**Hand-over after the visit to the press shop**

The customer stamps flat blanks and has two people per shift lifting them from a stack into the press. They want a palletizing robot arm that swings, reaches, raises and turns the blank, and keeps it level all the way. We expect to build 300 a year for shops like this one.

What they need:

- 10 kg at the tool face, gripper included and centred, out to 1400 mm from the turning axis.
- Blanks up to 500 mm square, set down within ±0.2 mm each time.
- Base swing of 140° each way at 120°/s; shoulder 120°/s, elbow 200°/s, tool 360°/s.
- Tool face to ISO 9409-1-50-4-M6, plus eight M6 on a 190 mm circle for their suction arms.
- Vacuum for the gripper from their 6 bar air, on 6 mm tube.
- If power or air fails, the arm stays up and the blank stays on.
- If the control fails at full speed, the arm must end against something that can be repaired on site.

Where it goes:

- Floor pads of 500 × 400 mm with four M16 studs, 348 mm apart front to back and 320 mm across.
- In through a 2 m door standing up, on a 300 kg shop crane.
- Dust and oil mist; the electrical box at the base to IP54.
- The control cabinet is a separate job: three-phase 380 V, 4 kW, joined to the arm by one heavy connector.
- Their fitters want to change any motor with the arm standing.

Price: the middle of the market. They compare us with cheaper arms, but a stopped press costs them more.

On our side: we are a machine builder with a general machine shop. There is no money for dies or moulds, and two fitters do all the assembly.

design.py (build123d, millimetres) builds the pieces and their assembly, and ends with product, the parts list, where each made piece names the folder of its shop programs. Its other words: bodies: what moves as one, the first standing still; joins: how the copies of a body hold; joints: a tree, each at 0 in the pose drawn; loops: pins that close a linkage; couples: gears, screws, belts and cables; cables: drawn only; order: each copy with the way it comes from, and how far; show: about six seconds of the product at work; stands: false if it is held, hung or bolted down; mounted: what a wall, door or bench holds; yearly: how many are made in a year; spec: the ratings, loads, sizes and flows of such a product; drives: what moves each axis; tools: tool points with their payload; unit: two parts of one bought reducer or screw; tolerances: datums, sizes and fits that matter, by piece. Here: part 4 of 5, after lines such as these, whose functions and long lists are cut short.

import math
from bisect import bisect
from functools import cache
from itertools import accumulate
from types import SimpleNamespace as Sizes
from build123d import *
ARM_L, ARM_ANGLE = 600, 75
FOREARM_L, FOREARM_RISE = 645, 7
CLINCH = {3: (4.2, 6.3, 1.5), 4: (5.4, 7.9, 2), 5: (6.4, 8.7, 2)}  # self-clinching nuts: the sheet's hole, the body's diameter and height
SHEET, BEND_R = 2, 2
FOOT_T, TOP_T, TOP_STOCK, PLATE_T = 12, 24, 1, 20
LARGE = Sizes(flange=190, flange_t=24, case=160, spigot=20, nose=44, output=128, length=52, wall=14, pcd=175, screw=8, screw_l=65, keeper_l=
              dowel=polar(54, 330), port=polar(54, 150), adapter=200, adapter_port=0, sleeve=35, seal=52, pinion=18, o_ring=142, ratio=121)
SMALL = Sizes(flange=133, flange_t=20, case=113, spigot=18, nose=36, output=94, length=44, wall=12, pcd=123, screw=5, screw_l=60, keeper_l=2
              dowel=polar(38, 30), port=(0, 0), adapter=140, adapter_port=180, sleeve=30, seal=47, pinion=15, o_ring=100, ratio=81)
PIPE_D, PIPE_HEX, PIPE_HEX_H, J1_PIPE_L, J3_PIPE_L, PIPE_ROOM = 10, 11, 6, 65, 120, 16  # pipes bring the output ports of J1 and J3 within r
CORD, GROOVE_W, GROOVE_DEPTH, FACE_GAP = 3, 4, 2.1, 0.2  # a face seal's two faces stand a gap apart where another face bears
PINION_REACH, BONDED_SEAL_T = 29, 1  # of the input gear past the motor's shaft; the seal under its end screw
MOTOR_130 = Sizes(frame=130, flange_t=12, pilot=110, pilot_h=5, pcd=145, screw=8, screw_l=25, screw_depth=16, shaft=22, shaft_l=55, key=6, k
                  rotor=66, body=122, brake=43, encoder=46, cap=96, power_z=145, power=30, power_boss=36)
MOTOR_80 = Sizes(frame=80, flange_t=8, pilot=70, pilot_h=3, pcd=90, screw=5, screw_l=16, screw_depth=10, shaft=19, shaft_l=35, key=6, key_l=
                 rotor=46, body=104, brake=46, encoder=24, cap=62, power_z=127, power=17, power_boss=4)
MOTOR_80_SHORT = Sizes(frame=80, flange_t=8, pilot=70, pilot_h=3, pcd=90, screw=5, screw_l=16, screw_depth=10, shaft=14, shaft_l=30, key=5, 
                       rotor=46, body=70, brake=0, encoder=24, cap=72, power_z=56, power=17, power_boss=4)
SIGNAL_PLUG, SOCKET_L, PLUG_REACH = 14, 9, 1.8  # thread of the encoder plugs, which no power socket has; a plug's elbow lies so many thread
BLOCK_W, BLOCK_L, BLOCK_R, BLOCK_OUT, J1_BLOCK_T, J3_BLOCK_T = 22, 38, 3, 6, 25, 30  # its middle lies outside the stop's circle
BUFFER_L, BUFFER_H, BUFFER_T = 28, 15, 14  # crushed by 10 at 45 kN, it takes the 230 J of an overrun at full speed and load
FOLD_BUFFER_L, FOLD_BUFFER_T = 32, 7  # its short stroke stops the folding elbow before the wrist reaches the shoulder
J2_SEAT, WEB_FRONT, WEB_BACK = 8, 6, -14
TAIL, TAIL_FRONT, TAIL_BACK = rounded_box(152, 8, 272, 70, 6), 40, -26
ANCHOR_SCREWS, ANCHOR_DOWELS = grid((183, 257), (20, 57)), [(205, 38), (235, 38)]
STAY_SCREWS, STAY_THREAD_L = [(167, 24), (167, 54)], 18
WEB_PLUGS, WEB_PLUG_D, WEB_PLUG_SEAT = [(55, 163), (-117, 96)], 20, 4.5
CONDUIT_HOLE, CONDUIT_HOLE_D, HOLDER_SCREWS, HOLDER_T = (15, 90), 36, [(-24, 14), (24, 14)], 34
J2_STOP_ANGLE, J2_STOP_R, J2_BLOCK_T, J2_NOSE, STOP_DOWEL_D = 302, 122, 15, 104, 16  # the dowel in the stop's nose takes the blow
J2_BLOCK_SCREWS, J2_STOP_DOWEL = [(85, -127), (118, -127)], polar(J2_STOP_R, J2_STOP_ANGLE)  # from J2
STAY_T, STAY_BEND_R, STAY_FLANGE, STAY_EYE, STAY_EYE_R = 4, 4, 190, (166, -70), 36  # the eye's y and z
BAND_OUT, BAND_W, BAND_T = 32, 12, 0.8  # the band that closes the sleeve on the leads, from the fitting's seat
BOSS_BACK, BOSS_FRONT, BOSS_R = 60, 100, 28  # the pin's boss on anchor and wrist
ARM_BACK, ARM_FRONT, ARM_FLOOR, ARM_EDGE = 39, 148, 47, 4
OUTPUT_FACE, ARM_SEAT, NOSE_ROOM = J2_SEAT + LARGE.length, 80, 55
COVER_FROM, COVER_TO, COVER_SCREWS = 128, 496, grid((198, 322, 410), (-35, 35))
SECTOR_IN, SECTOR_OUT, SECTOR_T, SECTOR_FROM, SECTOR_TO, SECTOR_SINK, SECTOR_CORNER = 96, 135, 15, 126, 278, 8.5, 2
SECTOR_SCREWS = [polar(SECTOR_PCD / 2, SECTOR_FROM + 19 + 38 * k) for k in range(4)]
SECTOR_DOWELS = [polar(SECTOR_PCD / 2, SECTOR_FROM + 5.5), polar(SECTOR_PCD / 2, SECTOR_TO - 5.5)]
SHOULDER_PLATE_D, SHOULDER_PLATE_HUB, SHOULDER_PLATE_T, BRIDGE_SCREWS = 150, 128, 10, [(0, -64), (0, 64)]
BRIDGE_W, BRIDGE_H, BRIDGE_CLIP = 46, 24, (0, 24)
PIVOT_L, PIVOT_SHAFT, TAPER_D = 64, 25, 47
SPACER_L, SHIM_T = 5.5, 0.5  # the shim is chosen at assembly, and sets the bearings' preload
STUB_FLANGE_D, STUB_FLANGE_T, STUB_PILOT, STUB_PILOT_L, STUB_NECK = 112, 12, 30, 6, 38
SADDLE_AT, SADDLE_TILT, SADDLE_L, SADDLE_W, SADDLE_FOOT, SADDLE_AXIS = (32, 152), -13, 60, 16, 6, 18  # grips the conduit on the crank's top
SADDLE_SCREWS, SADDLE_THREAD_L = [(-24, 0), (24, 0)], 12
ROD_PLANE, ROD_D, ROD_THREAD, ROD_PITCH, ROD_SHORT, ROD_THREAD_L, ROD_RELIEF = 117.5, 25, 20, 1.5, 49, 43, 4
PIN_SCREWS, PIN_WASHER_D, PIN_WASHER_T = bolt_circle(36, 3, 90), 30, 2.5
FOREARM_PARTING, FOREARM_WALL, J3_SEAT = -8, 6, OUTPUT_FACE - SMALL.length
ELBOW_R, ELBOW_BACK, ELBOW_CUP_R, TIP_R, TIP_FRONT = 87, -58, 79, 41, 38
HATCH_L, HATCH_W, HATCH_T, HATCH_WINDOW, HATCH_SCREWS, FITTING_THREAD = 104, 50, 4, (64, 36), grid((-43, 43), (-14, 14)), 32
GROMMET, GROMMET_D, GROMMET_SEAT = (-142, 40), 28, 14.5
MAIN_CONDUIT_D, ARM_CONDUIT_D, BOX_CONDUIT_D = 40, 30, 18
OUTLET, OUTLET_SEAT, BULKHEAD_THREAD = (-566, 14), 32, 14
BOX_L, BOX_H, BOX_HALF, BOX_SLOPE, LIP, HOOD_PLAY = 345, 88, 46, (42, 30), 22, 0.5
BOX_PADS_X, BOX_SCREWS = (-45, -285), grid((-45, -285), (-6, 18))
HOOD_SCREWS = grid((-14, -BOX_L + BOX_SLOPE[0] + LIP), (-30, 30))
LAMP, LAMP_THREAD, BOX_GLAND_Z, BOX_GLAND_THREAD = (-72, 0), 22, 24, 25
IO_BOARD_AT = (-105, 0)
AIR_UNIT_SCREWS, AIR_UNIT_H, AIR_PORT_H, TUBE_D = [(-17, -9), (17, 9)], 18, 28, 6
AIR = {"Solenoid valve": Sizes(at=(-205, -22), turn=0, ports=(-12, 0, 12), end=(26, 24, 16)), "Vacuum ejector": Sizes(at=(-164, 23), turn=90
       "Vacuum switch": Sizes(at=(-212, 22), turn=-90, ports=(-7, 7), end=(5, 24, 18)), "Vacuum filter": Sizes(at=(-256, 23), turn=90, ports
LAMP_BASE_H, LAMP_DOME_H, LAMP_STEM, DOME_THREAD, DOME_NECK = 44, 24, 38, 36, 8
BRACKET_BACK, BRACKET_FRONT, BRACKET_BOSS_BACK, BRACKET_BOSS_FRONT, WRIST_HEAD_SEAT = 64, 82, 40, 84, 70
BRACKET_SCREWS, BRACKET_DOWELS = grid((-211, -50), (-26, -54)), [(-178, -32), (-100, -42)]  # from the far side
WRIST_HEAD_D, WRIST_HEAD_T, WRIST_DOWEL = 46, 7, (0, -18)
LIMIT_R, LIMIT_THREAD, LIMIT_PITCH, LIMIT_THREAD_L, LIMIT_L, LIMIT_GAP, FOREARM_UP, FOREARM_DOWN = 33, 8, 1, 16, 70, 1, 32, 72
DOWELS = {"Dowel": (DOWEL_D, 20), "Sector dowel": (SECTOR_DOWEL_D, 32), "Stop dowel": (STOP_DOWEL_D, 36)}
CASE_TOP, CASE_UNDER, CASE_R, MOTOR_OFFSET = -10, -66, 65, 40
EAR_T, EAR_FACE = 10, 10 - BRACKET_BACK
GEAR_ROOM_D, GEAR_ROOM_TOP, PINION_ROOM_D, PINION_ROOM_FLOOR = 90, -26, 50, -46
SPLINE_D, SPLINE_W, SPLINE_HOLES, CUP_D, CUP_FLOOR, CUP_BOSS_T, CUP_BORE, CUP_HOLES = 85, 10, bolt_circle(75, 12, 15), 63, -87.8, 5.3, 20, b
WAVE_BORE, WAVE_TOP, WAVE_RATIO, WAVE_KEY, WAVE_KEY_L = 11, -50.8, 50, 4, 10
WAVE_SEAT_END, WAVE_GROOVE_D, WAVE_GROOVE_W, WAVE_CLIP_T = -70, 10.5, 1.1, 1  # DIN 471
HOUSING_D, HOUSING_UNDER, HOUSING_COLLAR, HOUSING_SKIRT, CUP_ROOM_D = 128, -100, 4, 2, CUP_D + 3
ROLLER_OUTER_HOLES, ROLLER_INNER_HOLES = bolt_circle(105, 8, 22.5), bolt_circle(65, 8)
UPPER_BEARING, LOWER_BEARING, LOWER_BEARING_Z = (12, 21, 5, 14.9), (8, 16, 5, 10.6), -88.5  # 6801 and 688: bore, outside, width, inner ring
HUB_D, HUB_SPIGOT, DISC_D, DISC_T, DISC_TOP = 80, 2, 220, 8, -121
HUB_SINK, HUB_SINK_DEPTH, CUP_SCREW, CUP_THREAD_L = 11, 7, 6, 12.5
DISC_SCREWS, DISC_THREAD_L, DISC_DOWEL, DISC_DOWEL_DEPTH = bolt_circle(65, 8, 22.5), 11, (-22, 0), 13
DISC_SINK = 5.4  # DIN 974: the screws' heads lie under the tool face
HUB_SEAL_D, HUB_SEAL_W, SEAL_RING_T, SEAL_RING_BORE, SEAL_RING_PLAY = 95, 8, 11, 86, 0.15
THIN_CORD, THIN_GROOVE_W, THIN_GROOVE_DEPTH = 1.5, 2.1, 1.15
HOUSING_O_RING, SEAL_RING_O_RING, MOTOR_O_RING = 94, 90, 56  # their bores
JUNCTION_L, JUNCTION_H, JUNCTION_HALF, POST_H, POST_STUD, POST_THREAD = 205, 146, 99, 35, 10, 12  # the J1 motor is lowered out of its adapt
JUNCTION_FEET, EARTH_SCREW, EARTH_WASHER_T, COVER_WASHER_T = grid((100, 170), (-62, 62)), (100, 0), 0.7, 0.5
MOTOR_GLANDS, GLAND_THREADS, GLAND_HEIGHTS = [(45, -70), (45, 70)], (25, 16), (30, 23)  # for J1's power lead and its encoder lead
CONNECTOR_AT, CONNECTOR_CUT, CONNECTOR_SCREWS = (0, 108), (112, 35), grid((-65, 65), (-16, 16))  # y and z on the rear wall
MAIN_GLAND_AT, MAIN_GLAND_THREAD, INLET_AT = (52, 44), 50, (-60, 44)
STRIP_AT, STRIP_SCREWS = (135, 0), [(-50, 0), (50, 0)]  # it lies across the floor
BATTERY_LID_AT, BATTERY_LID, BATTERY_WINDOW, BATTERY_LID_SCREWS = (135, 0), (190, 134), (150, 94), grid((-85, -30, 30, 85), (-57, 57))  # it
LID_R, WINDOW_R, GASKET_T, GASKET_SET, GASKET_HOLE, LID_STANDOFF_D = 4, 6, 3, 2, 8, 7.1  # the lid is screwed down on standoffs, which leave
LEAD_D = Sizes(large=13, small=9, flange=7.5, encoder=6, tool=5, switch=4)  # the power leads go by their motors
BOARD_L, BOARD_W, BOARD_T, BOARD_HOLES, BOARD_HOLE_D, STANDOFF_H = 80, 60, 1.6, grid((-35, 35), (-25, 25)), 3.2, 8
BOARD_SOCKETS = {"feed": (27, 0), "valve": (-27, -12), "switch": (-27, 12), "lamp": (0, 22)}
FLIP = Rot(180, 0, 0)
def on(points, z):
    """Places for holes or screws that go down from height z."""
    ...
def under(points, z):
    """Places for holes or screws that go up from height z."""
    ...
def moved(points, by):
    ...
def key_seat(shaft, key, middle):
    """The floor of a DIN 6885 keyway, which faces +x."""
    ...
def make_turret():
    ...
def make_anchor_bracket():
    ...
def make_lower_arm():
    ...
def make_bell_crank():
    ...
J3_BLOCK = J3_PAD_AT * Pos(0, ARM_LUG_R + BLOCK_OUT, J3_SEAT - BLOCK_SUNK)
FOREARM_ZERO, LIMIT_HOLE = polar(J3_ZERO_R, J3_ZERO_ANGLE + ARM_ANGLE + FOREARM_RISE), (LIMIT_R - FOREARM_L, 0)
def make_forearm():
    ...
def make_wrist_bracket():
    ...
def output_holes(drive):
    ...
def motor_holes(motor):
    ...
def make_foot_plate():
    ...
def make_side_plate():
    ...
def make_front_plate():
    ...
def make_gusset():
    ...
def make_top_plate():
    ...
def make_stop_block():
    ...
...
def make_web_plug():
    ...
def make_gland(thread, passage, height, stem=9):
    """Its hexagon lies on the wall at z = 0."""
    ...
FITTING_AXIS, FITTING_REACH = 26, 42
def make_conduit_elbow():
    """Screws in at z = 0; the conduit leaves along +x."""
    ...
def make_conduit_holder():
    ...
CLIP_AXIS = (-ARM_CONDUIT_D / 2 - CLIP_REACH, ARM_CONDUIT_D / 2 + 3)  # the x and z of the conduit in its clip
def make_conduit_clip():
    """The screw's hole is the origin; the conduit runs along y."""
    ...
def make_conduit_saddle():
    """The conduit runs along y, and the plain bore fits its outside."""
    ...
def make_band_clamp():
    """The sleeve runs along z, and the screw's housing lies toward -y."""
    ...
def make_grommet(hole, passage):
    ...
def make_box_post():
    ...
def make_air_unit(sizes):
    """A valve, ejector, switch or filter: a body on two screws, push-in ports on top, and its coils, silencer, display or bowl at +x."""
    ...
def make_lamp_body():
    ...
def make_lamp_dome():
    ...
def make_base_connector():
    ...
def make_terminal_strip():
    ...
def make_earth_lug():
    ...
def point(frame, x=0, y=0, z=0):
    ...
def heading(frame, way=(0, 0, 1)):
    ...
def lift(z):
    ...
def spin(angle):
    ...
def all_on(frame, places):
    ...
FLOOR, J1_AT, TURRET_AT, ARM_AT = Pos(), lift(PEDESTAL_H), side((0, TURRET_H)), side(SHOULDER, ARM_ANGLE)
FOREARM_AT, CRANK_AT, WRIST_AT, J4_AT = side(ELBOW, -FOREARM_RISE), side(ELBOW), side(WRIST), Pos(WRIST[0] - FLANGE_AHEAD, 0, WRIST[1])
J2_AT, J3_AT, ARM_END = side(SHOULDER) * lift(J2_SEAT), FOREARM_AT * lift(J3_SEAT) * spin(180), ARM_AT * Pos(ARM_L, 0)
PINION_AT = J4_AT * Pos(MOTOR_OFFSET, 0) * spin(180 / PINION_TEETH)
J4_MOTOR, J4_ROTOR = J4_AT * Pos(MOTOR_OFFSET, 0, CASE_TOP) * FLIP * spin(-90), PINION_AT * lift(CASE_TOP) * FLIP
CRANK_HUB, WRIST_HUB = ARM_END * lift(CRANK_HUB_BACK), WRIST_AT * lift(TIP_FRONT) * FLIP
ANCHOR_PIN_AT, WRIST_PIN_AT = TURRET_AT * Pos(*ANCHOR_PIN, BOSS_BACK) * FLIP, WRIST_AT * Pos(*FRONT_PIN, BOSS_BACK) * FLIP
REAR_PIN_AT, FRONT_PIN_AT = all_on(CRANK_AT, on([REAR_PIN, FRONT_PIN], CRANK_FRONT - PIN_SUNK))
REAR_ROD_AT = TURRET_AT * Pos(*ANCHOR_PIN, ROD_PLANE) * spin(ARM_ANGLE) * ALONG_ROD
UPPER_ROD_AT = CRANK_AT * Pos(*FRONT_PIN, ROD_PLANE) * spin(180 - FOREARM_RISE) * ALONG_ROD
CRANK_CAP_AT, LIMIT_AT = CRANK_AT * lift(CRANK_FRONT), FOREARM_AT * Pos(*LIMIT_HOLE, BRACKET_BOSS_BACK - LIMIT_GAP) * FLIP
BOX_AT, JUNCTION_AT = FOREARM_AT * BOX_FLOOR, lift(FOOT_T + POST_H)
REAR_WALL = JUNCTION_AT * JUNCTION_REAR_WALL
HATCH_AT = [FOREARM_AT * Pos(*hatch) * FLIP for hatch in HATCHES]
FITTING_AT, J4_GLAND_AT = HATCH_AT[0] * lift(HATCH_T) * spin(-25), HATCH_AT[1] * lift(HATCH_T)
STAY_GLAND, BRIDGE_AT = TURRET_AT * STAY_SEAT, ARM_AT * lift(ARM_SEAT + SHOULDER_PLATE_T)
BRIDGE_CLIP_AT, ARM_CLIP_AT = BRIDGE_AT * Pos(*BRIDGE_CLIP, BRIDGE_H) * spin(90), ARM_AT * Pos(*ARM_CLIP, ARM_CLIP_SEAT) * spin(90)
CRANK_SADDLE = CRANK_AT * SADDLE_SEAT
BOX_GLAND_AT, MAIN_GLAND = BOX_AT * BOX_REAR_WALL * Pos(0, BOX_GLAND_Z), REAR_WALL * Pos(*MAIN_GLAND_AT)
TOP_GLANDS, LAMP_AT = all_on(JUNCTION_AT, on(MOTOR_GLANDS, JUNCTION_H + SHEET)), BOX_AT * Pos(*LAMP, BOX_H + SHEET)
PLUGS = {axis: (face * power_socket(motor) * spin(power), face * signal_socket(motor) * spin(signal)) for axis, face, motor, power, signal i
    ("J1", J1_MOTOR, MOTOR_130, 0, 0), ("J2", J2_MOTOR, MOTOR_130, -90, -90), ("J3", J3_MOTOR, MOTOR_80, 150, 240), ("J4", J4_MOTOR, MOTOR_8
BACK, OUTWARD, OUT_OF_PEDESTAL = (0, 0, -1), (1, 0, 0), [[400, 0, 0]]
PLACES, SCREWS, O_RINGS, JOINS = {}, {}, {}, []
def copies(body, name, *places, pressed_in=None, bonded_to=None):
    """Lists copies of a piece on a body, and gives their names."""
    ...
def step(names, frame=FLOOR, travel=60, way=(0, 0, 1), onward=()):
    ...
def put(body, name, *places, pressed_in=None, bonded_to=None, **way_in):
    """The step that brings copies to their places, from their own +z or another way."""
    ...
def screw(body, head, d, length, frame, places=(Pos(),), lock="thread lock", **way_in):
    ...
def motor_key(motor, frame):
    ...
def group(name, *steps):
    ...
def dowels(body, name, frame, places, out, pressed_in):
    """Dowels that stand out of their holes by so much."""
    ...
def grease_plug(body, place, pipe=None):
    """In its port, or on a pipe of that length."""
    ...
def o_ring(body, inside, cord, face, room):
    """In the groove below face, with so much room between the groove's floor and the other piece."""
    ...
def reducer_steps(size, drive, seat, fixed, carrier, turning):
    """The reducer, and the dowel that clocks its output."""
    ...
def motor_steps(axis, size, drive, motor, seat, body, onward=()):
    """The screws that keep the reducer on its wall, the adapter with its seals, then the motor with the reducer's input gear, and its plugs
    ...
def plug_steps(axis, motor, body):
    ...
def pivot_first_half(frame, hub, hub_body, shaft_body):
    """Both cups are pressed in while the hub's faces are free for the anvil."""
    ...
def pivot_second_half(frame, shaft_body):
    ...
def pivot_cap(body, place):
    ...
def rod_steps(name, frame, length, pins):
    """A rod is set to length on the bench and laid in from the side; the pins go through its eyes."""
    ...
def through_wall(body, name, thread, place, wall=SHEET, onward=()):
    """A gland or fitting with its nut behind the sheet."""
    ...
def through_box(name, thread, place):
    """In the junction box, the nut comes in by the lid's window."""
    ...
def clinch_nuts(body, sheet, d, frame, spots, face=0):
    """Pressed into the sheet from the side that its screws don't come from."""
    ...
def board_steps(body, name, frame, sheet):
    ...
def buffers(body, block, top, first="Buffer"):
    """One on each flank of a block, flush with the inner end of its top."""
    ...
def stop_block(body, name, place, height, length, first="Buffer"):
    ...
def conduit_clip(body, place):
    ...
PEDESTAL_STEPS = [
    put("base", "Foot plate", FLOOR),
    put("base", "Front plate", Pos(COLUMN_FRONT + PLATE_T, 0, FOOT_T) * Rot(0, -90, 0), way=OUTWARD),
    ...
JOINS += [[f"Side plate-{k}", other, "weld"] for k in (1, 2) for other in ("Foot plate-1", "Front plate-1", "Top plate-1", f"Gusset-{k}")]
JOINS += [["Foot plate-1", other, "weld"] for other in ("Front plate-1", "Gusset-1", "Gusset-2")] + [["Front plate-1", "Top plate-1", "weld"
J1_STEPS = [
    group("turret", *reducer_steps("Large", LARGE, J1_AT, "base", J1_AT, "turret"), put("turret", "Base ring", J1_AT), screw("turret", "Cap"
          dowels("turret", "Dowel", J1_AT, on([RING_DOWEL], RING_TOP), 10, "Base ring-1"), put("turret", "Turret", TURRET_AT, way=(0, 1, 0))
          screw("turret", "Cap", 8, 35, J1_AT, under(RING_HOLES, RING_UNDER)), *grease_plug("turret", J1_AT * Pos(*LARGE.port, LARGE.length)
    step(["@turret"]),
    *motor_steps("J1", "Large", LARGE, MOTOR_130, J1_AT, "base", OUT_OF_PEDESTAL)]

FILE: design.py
J2_STEPS = [
    dowels("turret", "Stop dowel", J2_AT, on([J2_STOP_DOWEL], 0), J2_BLOCK_T, "Turret-1"), put("turret", "Shoulder stop", J2_AT), screw("turret", "Cap", 8, 25, J2_AT, on(J2_BLOCK_SCREWS, J2_BLOCK_T - 8)),
    *buffers("turret", "Shoulder stop-1", J2_AT * spin(J2_STOP_ANGLE - 90) * Pos(0, J2_NOSE, J2_BLOCK_T)),
    *[put("turret", name, TURRET_AT * Pos(*spot, WEB_PLUG_SEAT)) for name, spot in zip(("Dark web plug", "Light web plug"), WEB_PLUGS)],
    put("turret", "Conduit holder", TURRET_AT * Pos(*CONDUIT_HOLE, J2_SEAT)), screw("turret", "Cap", 6, 50, TURRET_AT, on(moved(HOLDER_SCREWS, CONDUIT_HOLE), J2_SEAT + HOLDER_T)),
    put("turret", "Conduit stay", TURRET_AT, way=BACK), screw("turret", "Cap", 8, 20, TURRET_AT, under(STAY_SCREWS, TAIL_BACK - STAY_T)),
    *through_wall("turret", "Conduit gland", MAIN_GLAND_THREAD, STAY_GLAND, STAY_T), put("turret", "Band clamp", STAY_GLAND * lift(-BAND_OUT), way=BACK, travel=20),
    put("turret", "Turret grommet", TURRET_AT * Pos(*CONDUIT_HOLE, WEB_BACK) * FLIP, pressed_in="Turret-1", travel=20),
    dowels("turret", "Dowel", TURRET_AT, on(ANCHOR_DOWELS, TAIL_FRONT), 10, "Turret-1"),
    put("turret", "Anchor bracket", TURRET_AT), screw("turret", "Cap", 8, 65, TURRET_AT, on(ANCHOR_SCREWS, BOSS_FRONT - 9)),
    *reducer_steps("Large", LARGE, J2_AT, "turret", ARM_AT * lift(J2_SEAT), "lower arm"), *grease_plug("lower arm", ARM_AT * Pos(*LARGE.port, OUTPUT_FACE)),
    *motor_steps("J2", "Large", LARGE, MOTOR_130, J2_AT, "turret"),
    group("lower arm", put("lower arm", "Lower arm", ARM_AT), dowels("lower arm", "Sector dowel", ARM_AT, under(SECTOR_DOWELS, ARM_BACK), SECTOR_T, "Lower arm-1"),
          put("lower arm", "Stop sector", ARM_AT * lift(ARM_BACK - SECTOR_T), way=BACK), screw("lower arm", "Cap", 8, 20, ARM_AT, under(SECTOR_SCREWS, ARM_BACK - SECTOR_T + SECTOR_SINK)),
          *conduit_clip("lower arm", ARM_CLIP_AT)),
    step(["@lower arm"], ARM_AT, 160),
    put("lower arm", "Shoulder plate", ARM_AT * lift(ARM_SEAT), travel=80), screw("lower arm", "Cap", LARGE.out_screw, 50, ARM_AT, on(output_holes(LARGE), ARM_SEAT + SHOULDER_PLATE_T)),
    group("bridge", put("lower arm", "Conduit bridge", BRIDGE_AT), clinch_nuts("lower arm", "Conduit bridge-1", 5, BRIDGE_AT, [BRIDGE_CLIP], BRIDGE_H)),
    step(["@bridge"], BRIDGE_AT), screw("lower arm", "Button", 5, 10, BRIDGE_AT, on(BRIDGE_SCREWS, SHEET)), *conduit_clip("lower arm", BRIDGE_CLIP_AT)]

J3_STEPS = [
    group("forearm", put("forearm", "Forearm", FOREARM_AT), *stop_block("forearm", "Elbow stop", FOREARM_AT * J3_BLOCK, J3_BLOCK_T, 35, "Fold buffer"),
          *reducer_steps("Small", SMALL, J3_AT, "forearm", ARM_END * lift(J3_SEAT), "lower arm"),
          *motor_steps("J3", "Small", SMALL, MOTOR_80, J3_AT, "forearm"),
          put("forearm", "Grommet", FOREARM_AT * Pos(*GROMMET, GROMMET_SEAT), pressed_in="Forearm-1"), put("forearm", "Air fitting", FOREARM_AT * Pos(*OUTLET, OUTLET_SEAT))),
    step(["@forearm"], FOREARM_AT, 80, BACK),
    put("lower arm", "Crank shaft", CRANK_HUB, travel=80), screw("lower arm", "Cap", SMALL.out_screw, 50, ARM_END, on(output_holes(SMALL), ARM_SEAT + STUB_FLANGE_T)),
    group("crank", put("crank", "Bell crank", CRANK_AT), *pivot_first_half(CRANK_HUB, "Bell crank-1", "crank", "lower arm")),
    step(["@crank"], CRANK_AT, 80),
    *pivot_second_half(CRANK_HUB, "lower arm"), *grease_plug("lower arm", ARM_END * Pos(*SMALL.port, OUTPUT_FACE), J3_PIPE_L),
    *pivot_cap("crank", CRANK_CAP_AT), put("crank", "Conduit saddle", CRANK_SADDLE), screw("crank", "Cap", 5, 16, CRANK_SADDLE, on(SADDLE_SCREWS, SADDLE_FOOT))]


def ball_bearing(name, place, seat_body, way):
    """The inner ring is pressed onto the gear shaft; the outer ring slides into its H7 seat."""
    return step(copies(seat_body, f"{name} outer ring", place) + copies("J4 input", f"{name} inner ring", place, pressed_in="Gear shaft-1"), place, 60, way)


WRIST_STEPS = [
    group("J4 input", put("J4 input", "Gear shaft", J4_AT), put("J4 input", "Wave key", J4_AT * key_seat(WAVE_BORE, WAVE_KEY, WAVE_KEY_Z)), put("J4 input", "Wave generator", J4_AT, way=BACK),
          put("J4 input", "Shaft circlip", J4_AT * lift(CASE_UNDER - WAVE_GROOVE_W) * spin(180), way=BACK), *[screw("J4 input", "Set", 4, 6, J4_AT * place * lift(-1)) for place in WAVE_SCREWS],
          ball_bearing("Upper bearing", J4_AT * lift(GEAR_ROOM_TOP), "wrist", (0, 0, 1)), ball_bearing("Lower bearing", J4_AT * lift(LOWER_BEARING_Z), "flange", BACK)),
    group("J4 motor", step(copies("wrist", "Flange motor stator", J4_MOTOR) + copies("wrist", "Flange motor encoder", J4_MOTOR) + copies("J4 rotor", "Flange motor rotor", J4_ROTOR)),
          put("J4 rotor", "Flange motor key", motor_key(MOTOR_80_SHORT, J4_ROTOR)), put("J4 rotor", "Motor pinion", PINION_AT, way=BACK), screw("J4 rotor", "Set", 4, 6, PINION_AT * PINION_SCREW * lift(-1))),
    group("seal ring", put("wrist", "Seal ring", J4_AT), put("wrist", f"Shaft seal {HUB_D}", J4_AT * lift(SEAL_RING_UNDER), way=BACK, pressed_in="Seal ring-1"),
          o_ring("wrist", SEAL_RING_O_RING, THIN_CORD, J4_AT * lift(HOUSING_UNDER), THIN_GROOVE_DEPTH)),
    group("gear case", put("wrist", "Gear case", J4_AT), o_ring("wrist", HOUSING_O_RING, THIN_CORD, J4_AT * lift(CASE_UNDER) * FLIP, THIN_GROOVE_DEPTH),
          o_ring("wrist", MOTOR_O_RING, THIN_CORD, J4_AT * Pos(MOTOR_OFFSET, 0, MOTOR_FLOOR + FACE_GAP), THIN_GROOVE_DEPTH), *grease_plug("wrist", J4_AT * FILLER)),
    group("wrist bracket", put("wrist", "Wrist bracket", WRIST_AT), dowels("wrist", "Dowel", WRIST_AT, on([WRIST_DOWEL], WRIST_HEAD_SEAT), WRIST_HEAD_T, "Wrist bracket-1")),

    group("wrist", put("wrist", "Flange housing", J4_AT), *grease_plug("wrist", J4_AT * DRAIN), put("wrist", "Circular spline", J4_AT * lift(CASE_UNDER)), screw("wrist", "Cap", 4, 20, J4_AT, on(SPLINE_HOLES, CASE_UNDER + SPLINE_W)),
          o_ring("wrist", HOUSING_O_RING, THIN_CORD, J4_AT * lift(ROLLER_TOP) * FLIP, THIN_GROOVE_DEPTH),
          step(copies("wrist", "Roller bearing outer ring", J4_AT * lift(HOUSING_UNDER)) + copies("flange", "Roller bearing inner ring", J4_AT * lift(HOUSING_UNDER)), way=BACK),
          put("flange", "Output hub", J4_AT, way=BACK), put("flange", "Bonded seal M5", *all_on(J4_AT, under(ROLLER_INNER_HOLES, DISC_TOP + HUB_SINK_DEPTH)), travel=20),
          screw("flange", "Cap", 5, 25, J4_AT, under(ROLLER_INNER_HOLES, DISC_TOP + HUB_SINK_DEPTH - BONDED_SEAL_T)),
          put("flange", "Flexspline", J4_AT), screw("flange", "Cap", CUP_SCREW, 16, J4_AT, on(CUP_HOLES, CUP_FLOOR + CUP_BOSS_T)),
          step(["@J4 input"]), step(["@gear case"]), step(["@seal ring"], way=BACK), screw("wrist", "Cap", 5, 55, J4_AT, under(ROLLER_OUTER_HOLES, SEAL_RING_UNDER)),
          dowels("flange", "Dowel", J4_AT, under([DISC_DOWEL], DISC_TOP), DOWELS["Dowel"][1] - DISC_DOWEL_DEPTH, "Output hub-1"),
          put("flange", "Tool disc", J4_AT * lift(DISC_TOP - DISC_T), way=BACK), screw("flange", "Cap", 5, 12, J4_AT, under(DISC_SCREWS, DISC_TOP - DISC_T + DISC_SINK)),
          step(["@J4 motor"]), screw("wrist", "Cap", 5, MOTOR_80_SHORT.screw_l, J4_MOTOR, under(motor_holes(MOTOR_80_SHORT), -MOTOR_80_SHORT.flange_t)),
          *plug_steps("J4", MOTOR_80_SHORT, "wrist"), dowels("wrist", "Dowel", WRIST_AT, on(BRACKET_DOWELS, BRACKET_BACK), 10, "Gear case-1"),
          step(["@wrist bracket"], WRIST_AT), screw("wrist", "Cap", 6, 20, WRIST_AT, under(BRACKET_SCREWS, BRACKET_BACK - EAR_T))),
    *pivot_first_half(WRIST_HUB, "Forearm-1", "forearm", "wrist"),
    step(["@wrist"], travel=200, way=(-1, 0, 0)),
    put("wrist", "Wrist shaft", WRIST_HUB, way=BACK, travel=110),
    *pivot_second_half(WRIST_HUB, "wrist"),
    put("forearm", "End cap", WRIST_HUB * lift(PIVOT_L) * FLIP, way=BACK, pressed_in="Forearm-1"), *pivot_cap("wrist", WRIST_AT * lift(BRACKET_BOSS_FRONT)),
    put("forearm", "Limit switch", LIMIT_AT, travel=LIMIT_L + 10), put("forearm", f"Panel nut M{LIMIT_THREAD}", FOREARM_AT * Pos(*LIMIT_HOLE, TIP_FRONT - PIVOT_L) * FLIP, travel=20)]

ROD_STEPS = [*rod_steps("Rear rod", REAR_ROD_AT, ARM_L, [("turret", ANCHOR_PIN_AT), ("crank", REAR_PIN_AT)]),
             *rod_steps("Upper rod", UPPER_ROD_AT, FOREARM_L, [("crank", FRONT_PIN_AT), ("wrist", WRIST_PIN_AT)])]

AIR_UNITS = {name: BOX_AT * seat for name, seat in AIR_SEATS.items()}
WINDOW_AT = JUNCTION_AT * BATTERY_SEAT
LID_AT = WINDOW_AT * lift(GASKET_SET)
VALVE_BOARD, BATTERY_BOARD = BOX_AT * Pos(*IO_BOARD_AT, SHEET), LID_AT * FLIP
CONNECTOR, STRIP, INLET, EARTH = REAR_WALL * Pos(*CONNECTOR_AT), JUNCTION_AT * STRIP_SEAT, REAR_WALL * Pos(*INLET_AT), JUNCTION_AT * Pos(*EARTH_SCREW, SHEET)
EARTH_LUG, INTO_BOX, ONTO_BOX = EARTH * lift(EARTH_WASHER_T) * spin(90), {"travel": JUNCTION_H + 25, "onward": OUT_OF_PEDESTAL}, {"travel": 40, "onward": OUT_OF_PEDESTAL}
HARNESS_STEPS = [
    group("valve tray", put("forearm", "Valve tray", BOX_AT), clinch_nuts("forearm", "Valve tray-1", 3, BOX_AT, AIR_UNIT_NUTS, SHEET), clinch_nuts("forearm", "Valve tray-1", 4, BOX_AT, HOOD_SCREWS, BOX_H),
          *board_steps("forearm", "Valve board", VALVE_BOARD, "Valve tray-1"), *through_wall("forearm", "Box conduit gland", BOX_GLAND_THREAD, BOX_GLAND_AT),
          *[each for name, place in AIR_UNITS.items() for each in (put("forearm", name, place, travel=20), screw("forearm", "Cap", 3, 22, place, on(AIR_UNIT_SCREWS, AIR_UNIT_H), lock="nylon patch"))]),
    step(["@valve tray"], BOX_AT), screw("forearm", "Button", 5, 10, BOX_AT, on(BOX_SCREWS, SHEET)),
    group("valve hood", put("forearm", "Valve hood", BOX_AT), step(copies("forearm", "Lamp body", LAMP_AT) + copies("forearm", "Lamp dome", LAMP_AT), LAMP_AT),
          put("forearm", f"Panel nut M{LAMP_THREAD}", LAMP_AT * lift(-SHEET) * FLIP)),
    step(["@valve hood"], BOX_AT, 100), screw("forearm", "Button", 4, 8, BOX_AT, on(HOOD_SCREWS, BOX_H + SHEET)),
    put("forearm", "Forearm cover", *HATCH_AT, travel=20), *[screw("forearm", "Button", 4, 12, hatch, on(HATCH_SCREWS, HATCH_T)) for hatch in HATCH_AT],
    put("forearm", "Conduit elbow", FITTING_AT, travel=20), put("forearm", "Gland M32", J4_GLAND_AT, travel=20),
    put("lower arm", "Arm cover", ARM_AT * lift(ARM_FRONT - SHEET)), screw("lower arm", "Button", 5, 10, ARM_AT, on(COVER_SCREWS, ARM_FRONT)),
    group("junction cover", put("base", "Junction cover", JUNCTION_AT), put("base", "Lid standoff", *all_on(WINDOW_AT, on(BATTERY_LID_SCREWS, -SHEET)), pressed_in="Junction cover-1", way=BACK, travel=20)),
    group("junction box", put("base", "Junction tray", JUNCTION_AT), clinch_nuts("base", "Junction tray-1", 4, CONNECTOR, CONNECTOR_SCREWS), clinch_nuts("base", "Junction tray-1", 3, STRIP, STRIP_SCREWS),
          step(["@junction cover"], travel=JUNCTION_H + 10),
          *through_box("Conduit gland", MAIN_GLAND_THREAD, MAIN_GLAND), *through_box("Air fitting", BULKHEAD_THREAD, INLET),
          *[each for d, place in zip(GLAND_THREADS, TOP_GLANDS) for each in through_box(f"Gland M{d}", d, place)],
          put("base", "Terminal strip", STRIP, travel=JUNCTION_H + 10), screw("base", "Cap", 3, 10, STRIP, on(STRIP_SCREWS, 6), travel=JUNCTION_H + 10),
          put("base", "Base connector", CONNECTOR), screw("base", "Button", 4, 8, CONNECTOR, on(CONNECTOR_SCREWS, 4)), put("base", "Lid gasket", WINDOW_AT, bonded_to="Junction cover-1", travel=20)),
    put("base", "Box post", *on([*JUNCTION_FEET, EARTH_SCREW], FOOT_T), travel=20, onward=OUT_OF_PEDESTAL),
    step(["@junction box"], travel=280, way=OUTWARD), put("base", "Bonded seal M6", *all_on(JUNCTION_AT, on(JUNCTION_FEET, SHEET)), **INTO_BOX),
    screw("base", "Cap", 6, 12, JUNCTION_AT, on(JUNCTION_FEET, SHEET + BONDED_SEAL_T), **INTO_BOX),
    put("base", "Toothed washer M6", EARTH, **INTO_BOX), put("base", "Earth lug", EARTH_LUG, **INTO_BOX),  # teeth bite through the tray's coat under the lug, and lock the screw over it
    put("base", "Toothed washer M6", EARTH_LUG * lift(1), **INTO_BOX), screw("base", "Cap", 6, 12, EARTH_LUG * lift(1 + EARTH_WASHER_T), lock=None, **INTO_BOX),
    group("battery lid", put("base", "Battery lid", LID_AT), *board_steps("base", "Battery board", BATTERY_BOARD, "Battery lid-1")),
    step(["@battery lid"], **ONTO_BOX), put("base", "Toothed washer M4", *all_on(LID_AT, on(BATTERY_LID_SCREWS, SHEET)), **ONTO_BOX),  # they bond the coated lid to the earthed box
    screw("base", "Button", 4, 8, LID_AT, on(BATTERY_LID_SCREWS, SHEET + COVER_WASHER_T), **ONTO_BOX)]
JOINS += [["Junction tray-1", "Junction cover-1", "weld"]]


def placed(name, piece):
    return [place * piece for place in PLACES[name]]


def fastener(name):
    return placed(name, make_screw(*SCREWS[name]))


if __name__ == "__main__":
    assembly = Compound(children=[
        *placed("Foot plate", make_foot_plate()),  # Foot plate
        *placed("Front plate", make_front_plate()),  # Front plate
        *placed("Side plate", make_side_plate()),  # Side plate
        *placed("Gusset", make_gusset()),  # Gusset
        *placed("Top plate", make_top_plate()),  # Top plate
        *placed("Stop block", make_stop_block()),  # Stop block
        *placed("Stop dog", make_stop_dog()),  # Stop dog
        *placed("Elbow stop", make_elbow_stop()),  # Elbow stop
        *placed("Base ring", make_base_ring()),  # Base ring
        *placed("Turret", make_turret()),  # Turret
        *placed("Large motor adapter", make_large_motor_adapter()),  # Large motor adapter
        *placed("Small motor adapter", make_small_motor_adapter()),  # Small motor adapter
        *placed("Shoulder stop", make_shoulder_stop()),  # Shoulder stop
        *placed("Conduit stay", make_conduit_stay()),  # Conduit stay
        *placed("Anchor bracket", make_anchor_bracket()),  # Anchor bracket
        *placed("Lower arm", make_lower_arm()),  # Lower arm
        *placed("Stop sector", make_stop_sector()),  # Stop sector
        *placed("Shoulder plate", make_shoulder_plate()),  # Shoulder plate
        *placed("Conduit bridge", make_conduit_bridge()),  # Conduit bridge
        *placed("Arm cover", make_arm_cover()),  # Arm cover
        *placed("Forearm", make_forearm()),  # Forearm
        *placed("Forearm cover", make_forearm_cover()),  # Forearm cover
        *placed("Crank shaft", make_crank_shaft()),  # Crank shaft
        *placed("Bell crank", make_bell_crank()),  # Bell crank
        *placed("Seal sleeve", make_seal_sleeve()),  # Seal sleeve
        *placed("Bearing spacer", make_bearing_spacer()),  # Bearing spacer
        *placed("Pivot cap", make_pivot_cap()),  # Pivot cap
        *placed("Wrist bracket", make_wrist_bracket()),  # Wrist bracket
        *placed("Wrist shaft", make_wrist_shaft()),  # Wrist shaft
        *placed("Gear case", make_gear_case()),  # Gear case
        *placed("Flange housing", make_flange_housing()),  # Flange housing
        *placed("Output hub", make_output_hub()),  # Output hub
        *placed("Tool disc", make_tool_disc()),  # Tool disc
        *placed("Seal ring", make_seal_ring()),  # Seal ring
        *placed("Gear shaft", make_gear_shaft()),  # Gear shaft
        *placed("Motor pinion", make_motor_pinion()),  # Motor pinion
        *placed("Rear rod", make_rear_rod()),  # Rear rod
        *placed("Upper rod", make_upper_rod()),  # Upper rod
        *placed("Right-hand stud", make_right_hand_stud()),  # Right-hand stud
        *placed("Left-hand stud", make_left_hand_stud()),  # Left-hand stud
        *placed("Rod pin", make_rod_pin()),  # Rod pin
        *placed("Pin washer", make_washer(10.5, PIN_WASHER_D, PIN_WASHER_T)),  # Pin washer
        *placed("Valve tray", make_valve_tray()),  # Valve tray
        *placed("Valve hood", make_valve_hood()),  # Valve hood
        *placed("Valve board", make_valve_board()),  # Valve board
        *placed("Junction tray", make_junction_tray()),  # Junction tray
        *placed("Junction cover", make_junction_cover()),  # Junction cover
        *placed("Lid gasket", make_lid_gasket()),  # Lid gasket
        *placed("Battery lid", make_battery_lid()),  # Battery lid
        *placed("Battery board", make_battery_board()),  # Battery board
        *placed("Large reducer case", make_reducer_case(LARGE)),  # Large reducer case
        *placed("Large reducer carrier", make_reducer_carrier(LARGE, MOTOR_130)),  # Large reducer carrier
        *placed("Large input gear", make_input_gear(LARGE, MOTOR_130)),  # Large input gear
        *placed("Small reducer case", make_reducer_case(SMALL)),  # Small reducer case
        *placed("Small reducer carrier", make_reducer_carrier(SMALL, MOTOR_80)),  # Small reducer carrier
        *placed("Small input gear", make_input_gear(SMALL, MOTOR_80)),  # Small input gear
        *placed("Large motor stator", make_motor_stator(MOTOR_130)),  # Large motor stator
        *placed("Large motor brake", make_motor_brake(MOTOR_130)),  # Large motor brake
        *placed("Large motor encoder", make_motor_encoder(MOTOR_130)),  # Large motor encoder
        *placed("Large motor rotor", make_motor_rotor(MOTOR_130)),  # Large motor rotor
        *placed("Large motor key", make_key(MOTOR_130.key, MOTOR_130.key_l)),  # Large motor key
        *placed("Small motor stator", make_motor_stator(MOTOR_80)),  # Small motor stator
        *placed("Small motor brake", make_motor_brake(MOTOR_80)),  # Small motor brake
        *placed("Small motor encoder", make_motor_encoder(MOTOR_80)),  # Small motor encoder
        *placed("Small motor rotor", make_motor_rotor(MOTOR_80)),  # Small motor rotor
        *placed("Small motor key", make_key(MOTOR_80.key, MOTOR_80.key_l)),  # Small motor key
        *placed("Flange motor stator", make_motor_stator(MOTOR_80_SHORT)),  # Flange motor stator
        *placed("Flange motor encoder", make_motor_encoder(MOTOR_80_SHORT)),  # Flange motor encoder
        *placed("Flange motor rotor", make_motor_rotor(MOTOR_80_SHORT)),  # Flange motor rotor
        *placed("Flange motor key", make_key(MOTOR_80_SHORT.key, MOTOR_80_SHORT.key_l)),  # Flange motor key
        *placed("Circular spline", make_circular_spline()),  # Circular spline
        *placed("Flexspline", make_flexspline()),  # Flexspline
        *placed("Wave generator", make_wave_generator()),  # Wave generator
        *placed("Wave key", make_key(WAVE_KEY, WAVE_KEY_L)),  # Wave key
        *placed("Roller bearing outer ring", make_roller_ring(inner=False)),  # Roller bearing outer ring
        *placed("Roller bearing inner ring", make_roller_ring(inner=True)),  # Roller bearing inner ring
        *placed("Upper bearing outer ring", make_ball_bearing(UPPER_BEARING, inner=False)),  # Upper bearing outer ring
        *placed("Upper bearing inner ring", make_ball_bearing(UPPER_BEARING, inner=True)),  # Upper bearing inner ring
        *placed("Lower bearing outer ring", make_ball_bearing(LOWER_BEARING, inner=False)),  # Lower bearing outer ring
        *placed("Lower bearing inner ring", make_ball_bearing(LOWER_BEARING, inner=True)),  # Lower bearing inner ring
        *placed("Taper bearing cup", make_taper_cup()),  # Taper bearing cup
        *placed("Taper bearing cone", make_taper_cone()),  # Taper bearing cone
        *placed("Circlip", make_circlip()),  # Circlip
        *placed("Shaft circlip", make_shaft_circlip()),  # Shaft circlip
        *placed("Shim ring", make_washer(PIVOT_SHAFT, 35, SHIM_T)),  # Shim ring
        *placed("Lock nut", make_lock_nut()),  # Lock nut
        *placed("Shaft seal 35", make_shaft_seal(LARGE.sleeve, LARGE.seal)),  # Shaft seal 35
        *placed("Shaft seal 30", make_shaft_seal(SMALL.sleeve, SMALL.seal)),  # Shaft seal 30
        *placed("Shaft seal 80", make_shaft_seal(HUB_D, HUB_SEAL_D, HUB_SEAL_W)),  # Shaft seal 80
        *placed("End cap", make_end_cap()),  # End cap
        *placed("O-ring 142x3", make_o_ring(LARGE.o_ring, CORD)),  # O-ring 142x3
        *placed("O-ring 100x3", make_o_ring(SMALL.o_ring, CORD)),  # O-ring 100x3
        *placed("O-ring 94x1.5", make_o_ring(HOUSING_O_RING, THIN_CORD)),  # O-ring 94x1.5
        *placed("O-ring 90x1.5", make_o_ring(SEAL_RING_O_RING, THIN_CORD)),  # O-ring 90x1.5
        *placed("O-ring 56x1.5", make_o_ring(MOTOR_O_RING, THIN_CORD)),  # O-ring 56x1.5
        *placed("Bonded seal M6", make_washer(6.7, 11, BONDED_SEAL_T)),  # Bonded seal M6
        *placed("Bonded seal M5", make_washer(5.7, 10, BONDED_SEAL_T)),  # Bonded seal M5
        *placed("Grease plug", make_grease_plug()),  # Grease plug
        *placed("Grease pipe 65", make_grease_pipe(J1_PIPE_L)),  # Grease pipe 65
        *placed("Grease pipe 120", make_grease_pipe(J3_PIPE_L)),  # Grease pipe 120
        *placed("Right-hand rod end", make_rod_end()),  # Right-hand rod end
        *placed("Left-hand rod end", make_rod_end()),  # Left-hand rod end
        *placed("Right-hand rod end ball", make_rod_end_ball()),  # Right-hand rod end ball
        *placed("Left-hand rod end ball", make_rod_end_ball()),  # Left-hand rod end ball
        *placed("Right-hand nut", make_nut(ROD_THREAD, 30, 10)),  # Right-hand nut
        *placed("Left-hand nut", make_nut(ROD_THREAD, 30, 10)),  # Left-hand nut
        *placed("Buffer", make_buffer(BUFFER_H, BUFFER_L, BUFFER_T)),  # Buffer
        *placed("Fold buffer", make_buffer(BUFFER_H, FOLD_BUFFER_L, FOLD_BUFFER_T)),  # Fold buffer
        *placed("Dowel", make_dowel(*DOWELS["Dowel"])),  # Dowel
        *placed("Sector dowel", make_dowel(*DOWELS["Sector dowel"])),  # Sector dowel
        *placed("Stop dowel", make_dowel(*DOWELS["Stop dowel"])),  # Stop dowel
        *placed("Dark web plug", make_web_plug()),  # Dark web plug
        *placed("Light web plug", make_web_plug()),  # Light web plug
        *placed("Power plug M30", make_elbow_plug(MOTOR_130.power)),  # Power plug M30
        *placed("Power plug M17", make_elbow_plug(MOTOR_80.power)),  # Power plug M17
        *placed("Encoder plug", make_elbow_plug(SIGNAL_PLUG)),  # Encoder plug
        *placed("Limit switch", make_limit_switch()),  # Limit switch
        *placed("Conduit holder", make_conduit_holder()),  # Conduit holder
        *placed("Arm conduit clip", make_conduit_clip()),  # Arm conduit clip
        *placed("Conduit saddle", make_conduit_saddle()),  # Conduit saddle
        *placed("Band clamp", make_band_clamp()),  # Band clamp
        *placed("Conduit elbow", make_conduit_elbow()),  # Conduit elbow
        *placed("Conduit gland", make_gland(MAIN_GLAND_THREAD, MAIN_CONDUIT_D + 0.5, 34)),  # Conduit gland
        *placed("Box conduit gland", make_gland(BOX_GLAND_THREAD, BOX_CONDUIT_D + 0.5, 22)),  # Box conduit gland
        *placed("Gland M32", make_gland(FITTING_THREAD, 15, 24)),  # Gland M32
        *placed("Gland M25", make_gland(GLAND_THREADS[0], LEAD_D.large, GLAND_HEIGHTS[0])),  # Gland M25
        *placed("Gland M16", make_gland(GLAND_THREADS[1], LEAD_D.encoder, GLAND_HEIGHTS[1])),  # Gland M16
        *placed("Air fitting", make_gland(BULKHEAD_THREAD, TUBE_D, 12)),  # Air fitting
        *placed("Panel nut M50", make_nut(MAIN_GLAND_THREAD, 60, 5)),  # Panel nut M50
        *placed("Panel nut M25", make_nut(BOX_GLAND_THREAD, 30, 3.5)),  # Panel nut M25
        *placed("Panel nut M22", make_nut(LAMP_THREAD, 27, 3)),  # Panel nut M22
        *placed("Panel nut M16", make_nut(GLAND_THREADS[1], 19, 3)),  # Panel nut M16
        *placed("Panel nut M14", make_nut(BULKHEAD_THREAD, 17, 2.5)),  # Panel nut M14
        *placed("Panel nut M8", make_nut(LIMIT_THREAD, 13, 4)),  # Panel nut M8
        *placed("Grommet", make_grommet(GROMMET_D, BOX_CONDUIT_D)),  # Grommet
        *placed("Turret grommet", make_grommet(CONDUIT_HOLE_D, 28)),  # Turret grommet
        *placed("Solenoid valve", make_air_unit(AIR["Solenoid valve"])),  # Solenoid valve
        *placed("Vacuum ejector", make_air_unit(AIR["Vacuum ejector"])),  # Vacuum ejector
        *placed("Vacuum switch", make_air_unit(AIR["Vacuum switch"])),  # Vacuum switch
        *placed("Vacuum filter", make_air_unit(AIR["Vacuum filter"])),  # Vacuum filter
        *placed("Lamp body", make_lamp_body()),  # Lamp body
        *placed("Lamp dome", make_lamp_dome()),  # Lamp dome
        *placed("Clinch nut M3", make_clinch_nut(3)),  # Clinch nut M3
        *placed("Clinch nut M4", make_clinch_nut(4)),  # Clinch nut M4
        *placed("Clinch nut M5", make_clinch_nut(5)),  # Clinch nut M5
        *placed("Standoff", make_washer(3, CLINCH[3][0], SHEET + STANDOFF_H)),  # Standoff
        *placed("Lid standoff", make_washer(4, LID_STANDOFF_D, SHEET + GASKET_SET)),  # Lid standoff
        *placed("Box post", make_box_post()),  # Box post
        *placed("Terminal strip", make_terminal_strip()),  # Terminal strip
        *placed("Base connector", make_base_connector()),  # Base connector
        *placed("Earth lug", make_earth_lug()),  # Earth lug
        *placed("Toothed washer M6", make_washer(6.4, 11, EARTH_WASHER_T)),  # Toothed washer M6
        *placed("Toothed washer M4", make_washer(4.3, 8, COVER_WASHER_T)),  # Toothed washer M4
        *fastener("Cap screw M3x6 with thread lock"),  # Cap screw M3x6 with thread lock
        *fastener("Cap screw M3x10 with thread lock"),  # Cap screw M3x10 with thread lock
        *fastener("Cap screw M3x22 with nylon patch"),  # Cap screw M3x22 with nylon patch
        *fastener("Cap screw M4x20 with thread lock"),  # Cap screw M4x20 with thread lock
        *fastener("Cap screw M5x12 with thread lock"),  # Cap screw M5x12 with thread lock
        *fastener("Cap screw M5x16 with thread lock"),  # Cap screw M5x16 with thread lock
        *fastener("Cap screw M5x25 with thread lock"),  # Cap screw M5x25 with thread lock
        *fastener("Cap screw M5x40 with thread lock"),  # Cap screw M5x40 with thread lock
        *fastener("Cap screw M5x55 with thread lock"),  # Cap screw M5x55 with thread lock
        *fastener("Cap screw M5x60 with thread lock"),  # Cap screw M5x60 with thread lock
        *fastener("Cap screw M6x12 with thread lock"),  # Cap screw M6x12 with thread lock
        *fastener("Cap screw M6x12"),  # Cap screw M6x12
        *fastener("Cap screw M6x16 with thread lock"),  # Cap screw M6x16 with thread lock
        *fastener("Cap screw M6x20 with thread lock"),  # Cap screw M6x20 with thread lock
        *fastener("Cap screw M6x40 with thread lock"),  # Cap screw M6x40 with thread lock
        *fastener("Cap screw M6x50 with thread lock"),  # Cap screw M6x50 with thread lock
        *fastener("Cap screw M8x20 with thread lock"),  # Cap screw M8x20 with thread lock
        *fastener("Cap screw M8x25 with thread lock"),  # Cap screw M8x25 with thread lock

        *fastener("Cap screw M8x35 with thread lock"),  # Cap screw M8x35 with thread lock
        *fastener("Cap screw M8x65 with thread lock"),  # Cap screw M8x65 with thread lock
        *fastener("Cap screw M10x20 with thread lock"),  # Cap screw M10x20 with thread lock
        *fastener("Cap screw M10x50 with thread lock"),  # Cap screw M10x50 with thread lock
        *fastener("Cap screw M14x35 with thread lock"),  # Cap screw M14x35 with thread lock
        *fastener("Cap screw M14x50 with thread lock"),  # Cap screw M14x50 with thread lock
        *fastener("Button screw M4x8 with thread lock"),  # Button screw M4x8 with thread lock
        *fastener("Button screw M4x12 with thread lock"),  # Button screw M4x12 with thread lock
        *fastener("Button screw M5x10 with thread lock"),  # Button screw M5x10 with thread lock
        *fastener("Countersunk screw M4x10 with thread lock"),  # Countersunk screw M4x10 with thread lock
        *fastener("Set screw M4x6 with thread lock"),  # Set screw M4x6 with thread lock
    ])


# ======== Cables

WAYS = {"x": (1, 0, 0), "-x": (-1, 0, 0), "y": (0, 1, 0), "-y": (0, -1, 0), "z": (0, 0, 1), "-z": (0, 0, -1)}


def via(body, frame, x=0, y=0, z=0, way=None):
    return [body, point(frame, x, y, z), heading(frame, WAYS[way]) if way else None]


def cable(d, finish, *stops):
    """Where no direction is given, it runs midway between the directions from the stop before and to the stop after."""
    spots = [Vector(stop[1]) for stop in stops]
    runs = [((spots[k] - spots[k - 1]).normalized() + (spots[k + 1] - spots[k]).normalized()).normalized() if way is None else way for k, (_, _, way) in enumerate(stops)]
    return {"d": d, "finish": finish, "through": [[body, spot, [round(v, 3) for v in run]] for (body, spot, _), run in zip(stops, runs)]}


def into_plug(body, axis, lead):
    return via(body, PLUGS[axis][lead] * plug_mouth(SIGNAL_PLUG if lead == SIGNAL else MOTOR_130.power if axis in ("J1", "J2") else MOTOR_80.power), way="-z")


def from_connector(row):
    return via("base", CONNECTOR, 8 * row - 44, 6 if row % 2 else -6, -16, "-z")


def backward(stops):
    return [[body, spot, way and [-v for v in way]] for body, spot, way in reversed(stops)]


def in_forearm(x, y, z, way=None):
    return via("forearm", FOREARM_AT, x, y, z, way)


def in_box(x, y, z, way=None):
    return via("forearm", BOX_AT, x, y, z, way)


def air_port(unit, k, way):
    return via("forearm", AIR_UNITS[unit], AIR[unit].ports[k], 0, AIR_PORT_H - 2, way)


def in_clip(place):
    return via("lower arm", place, CLIP_AXIS[0], 0, CLIP_AXIS[1], "-y")


def board_socket(name, way):
    return via("forearm", VALVE_BOARD, *BOARD_SOCKETS[name], STANDOFF_H + BOARD_T, way)


def u_turn(start, end):
    """Half a circle between two mouths that face the same way."""
    first, second = Vector(start[1]), Vector(end[1])
    crown = (first + second) / 2 + Vector(start[2]) * (second - first).length / 2
    return [start, via(start[0], FLOOR, *crown), end]


def up_to_turret(start):
    return [*u_turn(start, via("base", MAIN_GLAND, z=-18, way="z")), *MAIN_CONDUIT, *SLEEVE[1:]]


POWER, SIGNAL = 0, 1
SERVICE_LOOP = [(336, 67, 82), (438, 153, 33), (533, 252, 49), (612, 291, 154), (622, 258, 288), (555, 139, 430), (463, 70, 575)]  # the slack that J1 takes up
MAIN_CONDUIT = [via("base", MAIN_GLAND, z=8, way="z"), via("base", MAIN_GLAND, z=34, way="z"), *[via("base", FLOOR, *spot) for spot in SERVICE_LOOP], via("turret", FLOOR, 350, 62, 712),
                via("turret", STAY_GLAND, z=34, way="-z"), via("turret", STAY_GLAND, z=8, way="-z")]
SLEEVE = [MAIN_CONDUIT[-1], via("turret", STAY_GLAND, z=-BAND_OUT - BAND_W, way="-z"), via("turret", Pos(96, 74, 762) * Rot(0, -20, 0), way="-x")]
# Over the elbow, 560 mm lie between the arm's clip and the crank's saddle, and 630 between the saddle and the forearm, which leaves it slack with the forearm hanging straight down
IN_SADDLE = [via("crank", CRANK_SADDLE, 0, way * SADDLE_W / 2, SADDLE_AXIS, "y") for way in (-1, 1)]
OVER_CRANK = [via("lower arm", ARM_AT, 441, -2, 129), via("lower arm", ARM_AT, 501, -16, 174), via("lower arm", FLOOR, 79, -249, 1400), via("crank", FLOOR, 91, -300, 1500), via("crank", FLOOR, 94, -264, 1584)]
ELBOW_LOOP = [via("crank", FLOOR, 119, -60, 1636), via("crank", FLOOR, 153, 74, 1663), via("crank", FLOOR, 116, 152, 1630), via("forearm", FLOOR, 42, 164, 1573), via("forearm", FLOOR, -43, 103, 1522)]
ARM_CONDUIT = [via("turret", TURRET_AT, *CONDUIT_HOLE, J2_SEAT, "z"), via("turret", TURRET_AT, *CONDUIT_HOLE, J2_SEAT + HOLDER_T, "z"), via("turret", FLOOR, -18, -128, 697), via("turret", FLOOR, -70, -168, 740),
               via("lower arm", ARM_AT, -72, -10, 162), in_clip(BRIDGE_CLIP_AT), via("lower arm", ARM_AT, 160, 0, 122, "x"), in_clip(ARM_CLIP_AT), *OVER_CRANK, *IN_SADDLE, *ELBOW_LOOP,
               via("forearm", FITTING_AT, FITTING_REACH, 0, FITTING_AXIS, "-x"), via("forearm", FITTING_AT, FITTING_AXIS, 0, FITTING_AXIS, "-x")]
BOX_CONDUIT = [in_forearm(*GROMMET, GROMMET_SEAT - 4, "z"), via("forearm", FLOOR, -74, -52, 1528), via("forearm", FLOOR, -84, -24, 1566), via("forearm", BOX_GLAND_AT, z=20, way="-z"),
               via("forearm", BOX_GLAND_AT, z=-4, way="-z")]
TO_FOREARM = [via("turret", FLOOR, 38, 66, 724), via("turret", TURRET_AT, *CONDUIT_HOLE, WEB_BACK - 4, "z"), *ARM_CONDUIT, via("forearm", FITTING_AT, way="-z")]
TO_WRIST = [*TO_FOREARM, in_forearm(-250, 16, -16), in_forearm(-400, 14, -2), in_forearm(-490, 10, -4), via("forearm", J4_GLAND_AT, z=-2, way="z")]
OUT_AT_WRIST = via("forearm", J4_GLAND_AT, z=26, way="z")
TO_J4 = [*TO_WRIST, OUT_AT_WRIST, via("forearm", FLOOR, -490, 126, 1508), via("wrist", FLOOR, -578, 106, 1544)]
TO_BOX = [*TO_FOREARM, in_forearm(-192, 24, -26), in_forearm(-160, 36, -18), *BOX_CONDUIT]
LAMP_LOOP = [(-98, 32, 48), (-64, 30, 70), (-38, 0, 72), (-72, -32, 72), (-122, -20, 60), (-118, -2, 34), (-88, 0, 28)]  # with 320 mm of lead the hood is laid beside the box
LEAD, TUBE = "black rubber", "blue rubber"
CABLES = [
    *[cable(d, LEAD, *stops) for d, stops in ((MAIN_CONDUIT_D, MAIN_CONDUIT), (ARM_CONDUIT_D, SLEEVE), (ARM_CONDUIT_D, ARM_CONDUIT), (BOX_CONDUIT_D, BOX_CONDUIT))],  # corrugated conduits, drawn smooth
    cable(LEAD_D.large, LEAD, from_connector(0), via("base", FLOOR, 95, -62, 131), via("base", TOP_GLANDS[POWER], z=-10, way="z"), via("base", TOP_GLANDS[POWER], z=GLAND_HEIGHTS[POWER], way="z"),
          via("base", FLOOR, 60, -61, 259), via("base", FLOOR, 140, -9, 275), into_plug("base", "J1", POWER)),
    cable(LEAD_D.encoder, LEAD, from_connector(1), via("base", FLOOR, 85, 35, 140), via("base", TOP_GLANDS[SIGNAL], z=-10, way="z"), via("base", TOP_GLANDS[SIGNAL], z=GLAND_HEIGHTS[SIGNAL], way="z"),
          via("base", FLOOR, 61, 35, 256), into_plug("base", "J1", SIGNAL)),
    cable(LEAD_D.large, LEAD, *up_to_turret(from_connector(2)), via("turret", FLOOR, 55, 100, 746), via("turret", FLOOR, 50, 161, 759), into_plug("turret", "J2", POWER)),
    cable(LEAD_D.encoder, LEAD, *up_to_turret(from_connector(3)), via("turret", FLOOR, 35, 110, 756), via("turret", FLOOR, -8, 200, 778), into_plug("turret", "J2", SIGNAL)),
    cable(LEAD_D.small, LEAD, *up_to_turret(from_connector(4)), *TO_FOREARM, in_forearm(-184, 10, -18), in_forearm(-97, -8, -31), in_forearm(-62, -24, -55), in_forearm(-65, -31, -100),
          into_plug("forearm", "J3", POWER)),
    cable(LEAD_D.encoder, LEAD, *up_to_turret(from_connector(5)), *TO_FOREARM, in_forearm(-182, 16, -22), in_forearm(-97, 10, -35), in_forearm(-57, 22, -57), in_forearm(-58, 46, -130),
          into_plug("forearm", "J3", SIGNAL)),
    cable(LEAD_D.flange, LEAD, *up_to_turret(from_connector(6)), *TO_J4, into_plug("wrist", "J4", POWER)),
    cable(LEAD_D.encoder, LEAD, *up_to_turret(from_connector(7)), *TO_J4, into_plug("wrist", "J4", SIGNAL)),
    cable(LEAD_D.switch, LEAD, *up_to_turret(from_connector(8)), *TO_WRIST, *u_turn(OUT_AT_WRIST, via("forearm", LIMIT_AT, z=LIMIT_L, way="-z"))),
    cable(LEAD_D.tool, LEAD, from_connector(9), via("base", FLOOR, 145, 12, 120), via("base", STRIP, -19, 0, 18, "-z")),
    cable(LEAD_D.tool, LEAD, via("base", STRIP, 19, 0, 18, "z"), via("base", FLOOR, 149, 35, 91), via("base", MAIN_GLAND, z=-18, way="z"), *MAIN_CONDUIT, *SLEEVE[1:], *TO_BOX,
          in_box(-35, -12, 34), in_box(-64, -6, 34), board_socket("feed", "-z")),
    cable(4, LEAD, from_connector(10), via("base", FLOOR, 110, 52, 140), via("base", FLOOR, 60, 55, 112), via("base", FLOOR, 84, 44, 84), via("base", FLOOR, 126, 32, 118),
          via("base", BATTERY_BOARD, *BOARD_SOCKETS["feed"], STANDOFF_H + BOARD_T, "-z")),
    cable(4, "green rubber", from_connector(11), via("base", FLOOR, 140, 68, 125), via("base", FLOOR, 104, 64, 72), via("base", EARTH_LUG, 22, 0, 3.2, "-x")),
    cable(3, LEAD, *u_turn(board_socket("valve", "z"), via("forearm", AIR_UNITS["Solenoid valve"], 42, 0, 16, "-z"))),
    cable(3, LEAD, board_socket("switch", "z"), in_box(-146, 0, 32), in_box(-174, 0, 28), in_box(-184, 14, 18), via("forearm", AIR_UNITS["Vacuum switch"], -1, 13.5, 12, "-y")),
    cable(3, LEAD, board_socket("lamp", "z"), *[in_box(*spot) for spot in LAMP_LOOP], via("forearm", LAMP_AT, z=-LAMP_STEM, way="z")),
    cable(TUBE_D, TUBE, *up_to_turret(via("base", INLET, z=-8, way="-z")), *TO_BOX, in_box(-60, -26, 42), in_box(-167, -22, 56), air_port("Solenoid valve", 2, "-z")),
    *[cable(TUBE_D, TUBE, *u_turn(air_port(*start, "z"), air_port(*end, "-z"))) for start, end in (  # supply, blow-off, and the vacuum line
        (("Solenoid valve", 0), ("Vacuum ejector", 1)), (("Solenoid valve", 1), ("Vacuum ejector", 0)), (("Vacuum ejector", 2), ("Vacuum switch", 0)), (("Vacuum switch", 1), ("Vacuum filter", 0)))],
    cable(TUBE_D, TUBE, air_port("Vacuum filter", 1, "z"), in_box(-218, 38, 68), in_box(-130, 39, 58), in_box(-55, 22, 32), *backward(BOX_CONDUIT),
          in_forearm(-165, 40, -14), in_forearm(-320, 30, 0), in_forearm(-530, 16, -4), in_forearm(*OUTLET, OUTLET_SEAT - 8, "z"))]


# ======== The product

WHITE, BLUE, BLACK = "white paint", "#4aaed6 paint", "black paint"
S235, S355, SHEET_STEEL, C45, CR_MO, GEAR_STEEL = "mild steel S235", "structural steel S355", "steel DC01", "steel C45", "alloy steel 42CrMo4", "case-hardening steel 16MnCr5"
A356, AL_6061, AL_SHEET = "aluminium A356", "aluminium 6061-T6", "aluminium 5052-H32"  # the castings are heat-treated to T6 before they are machined
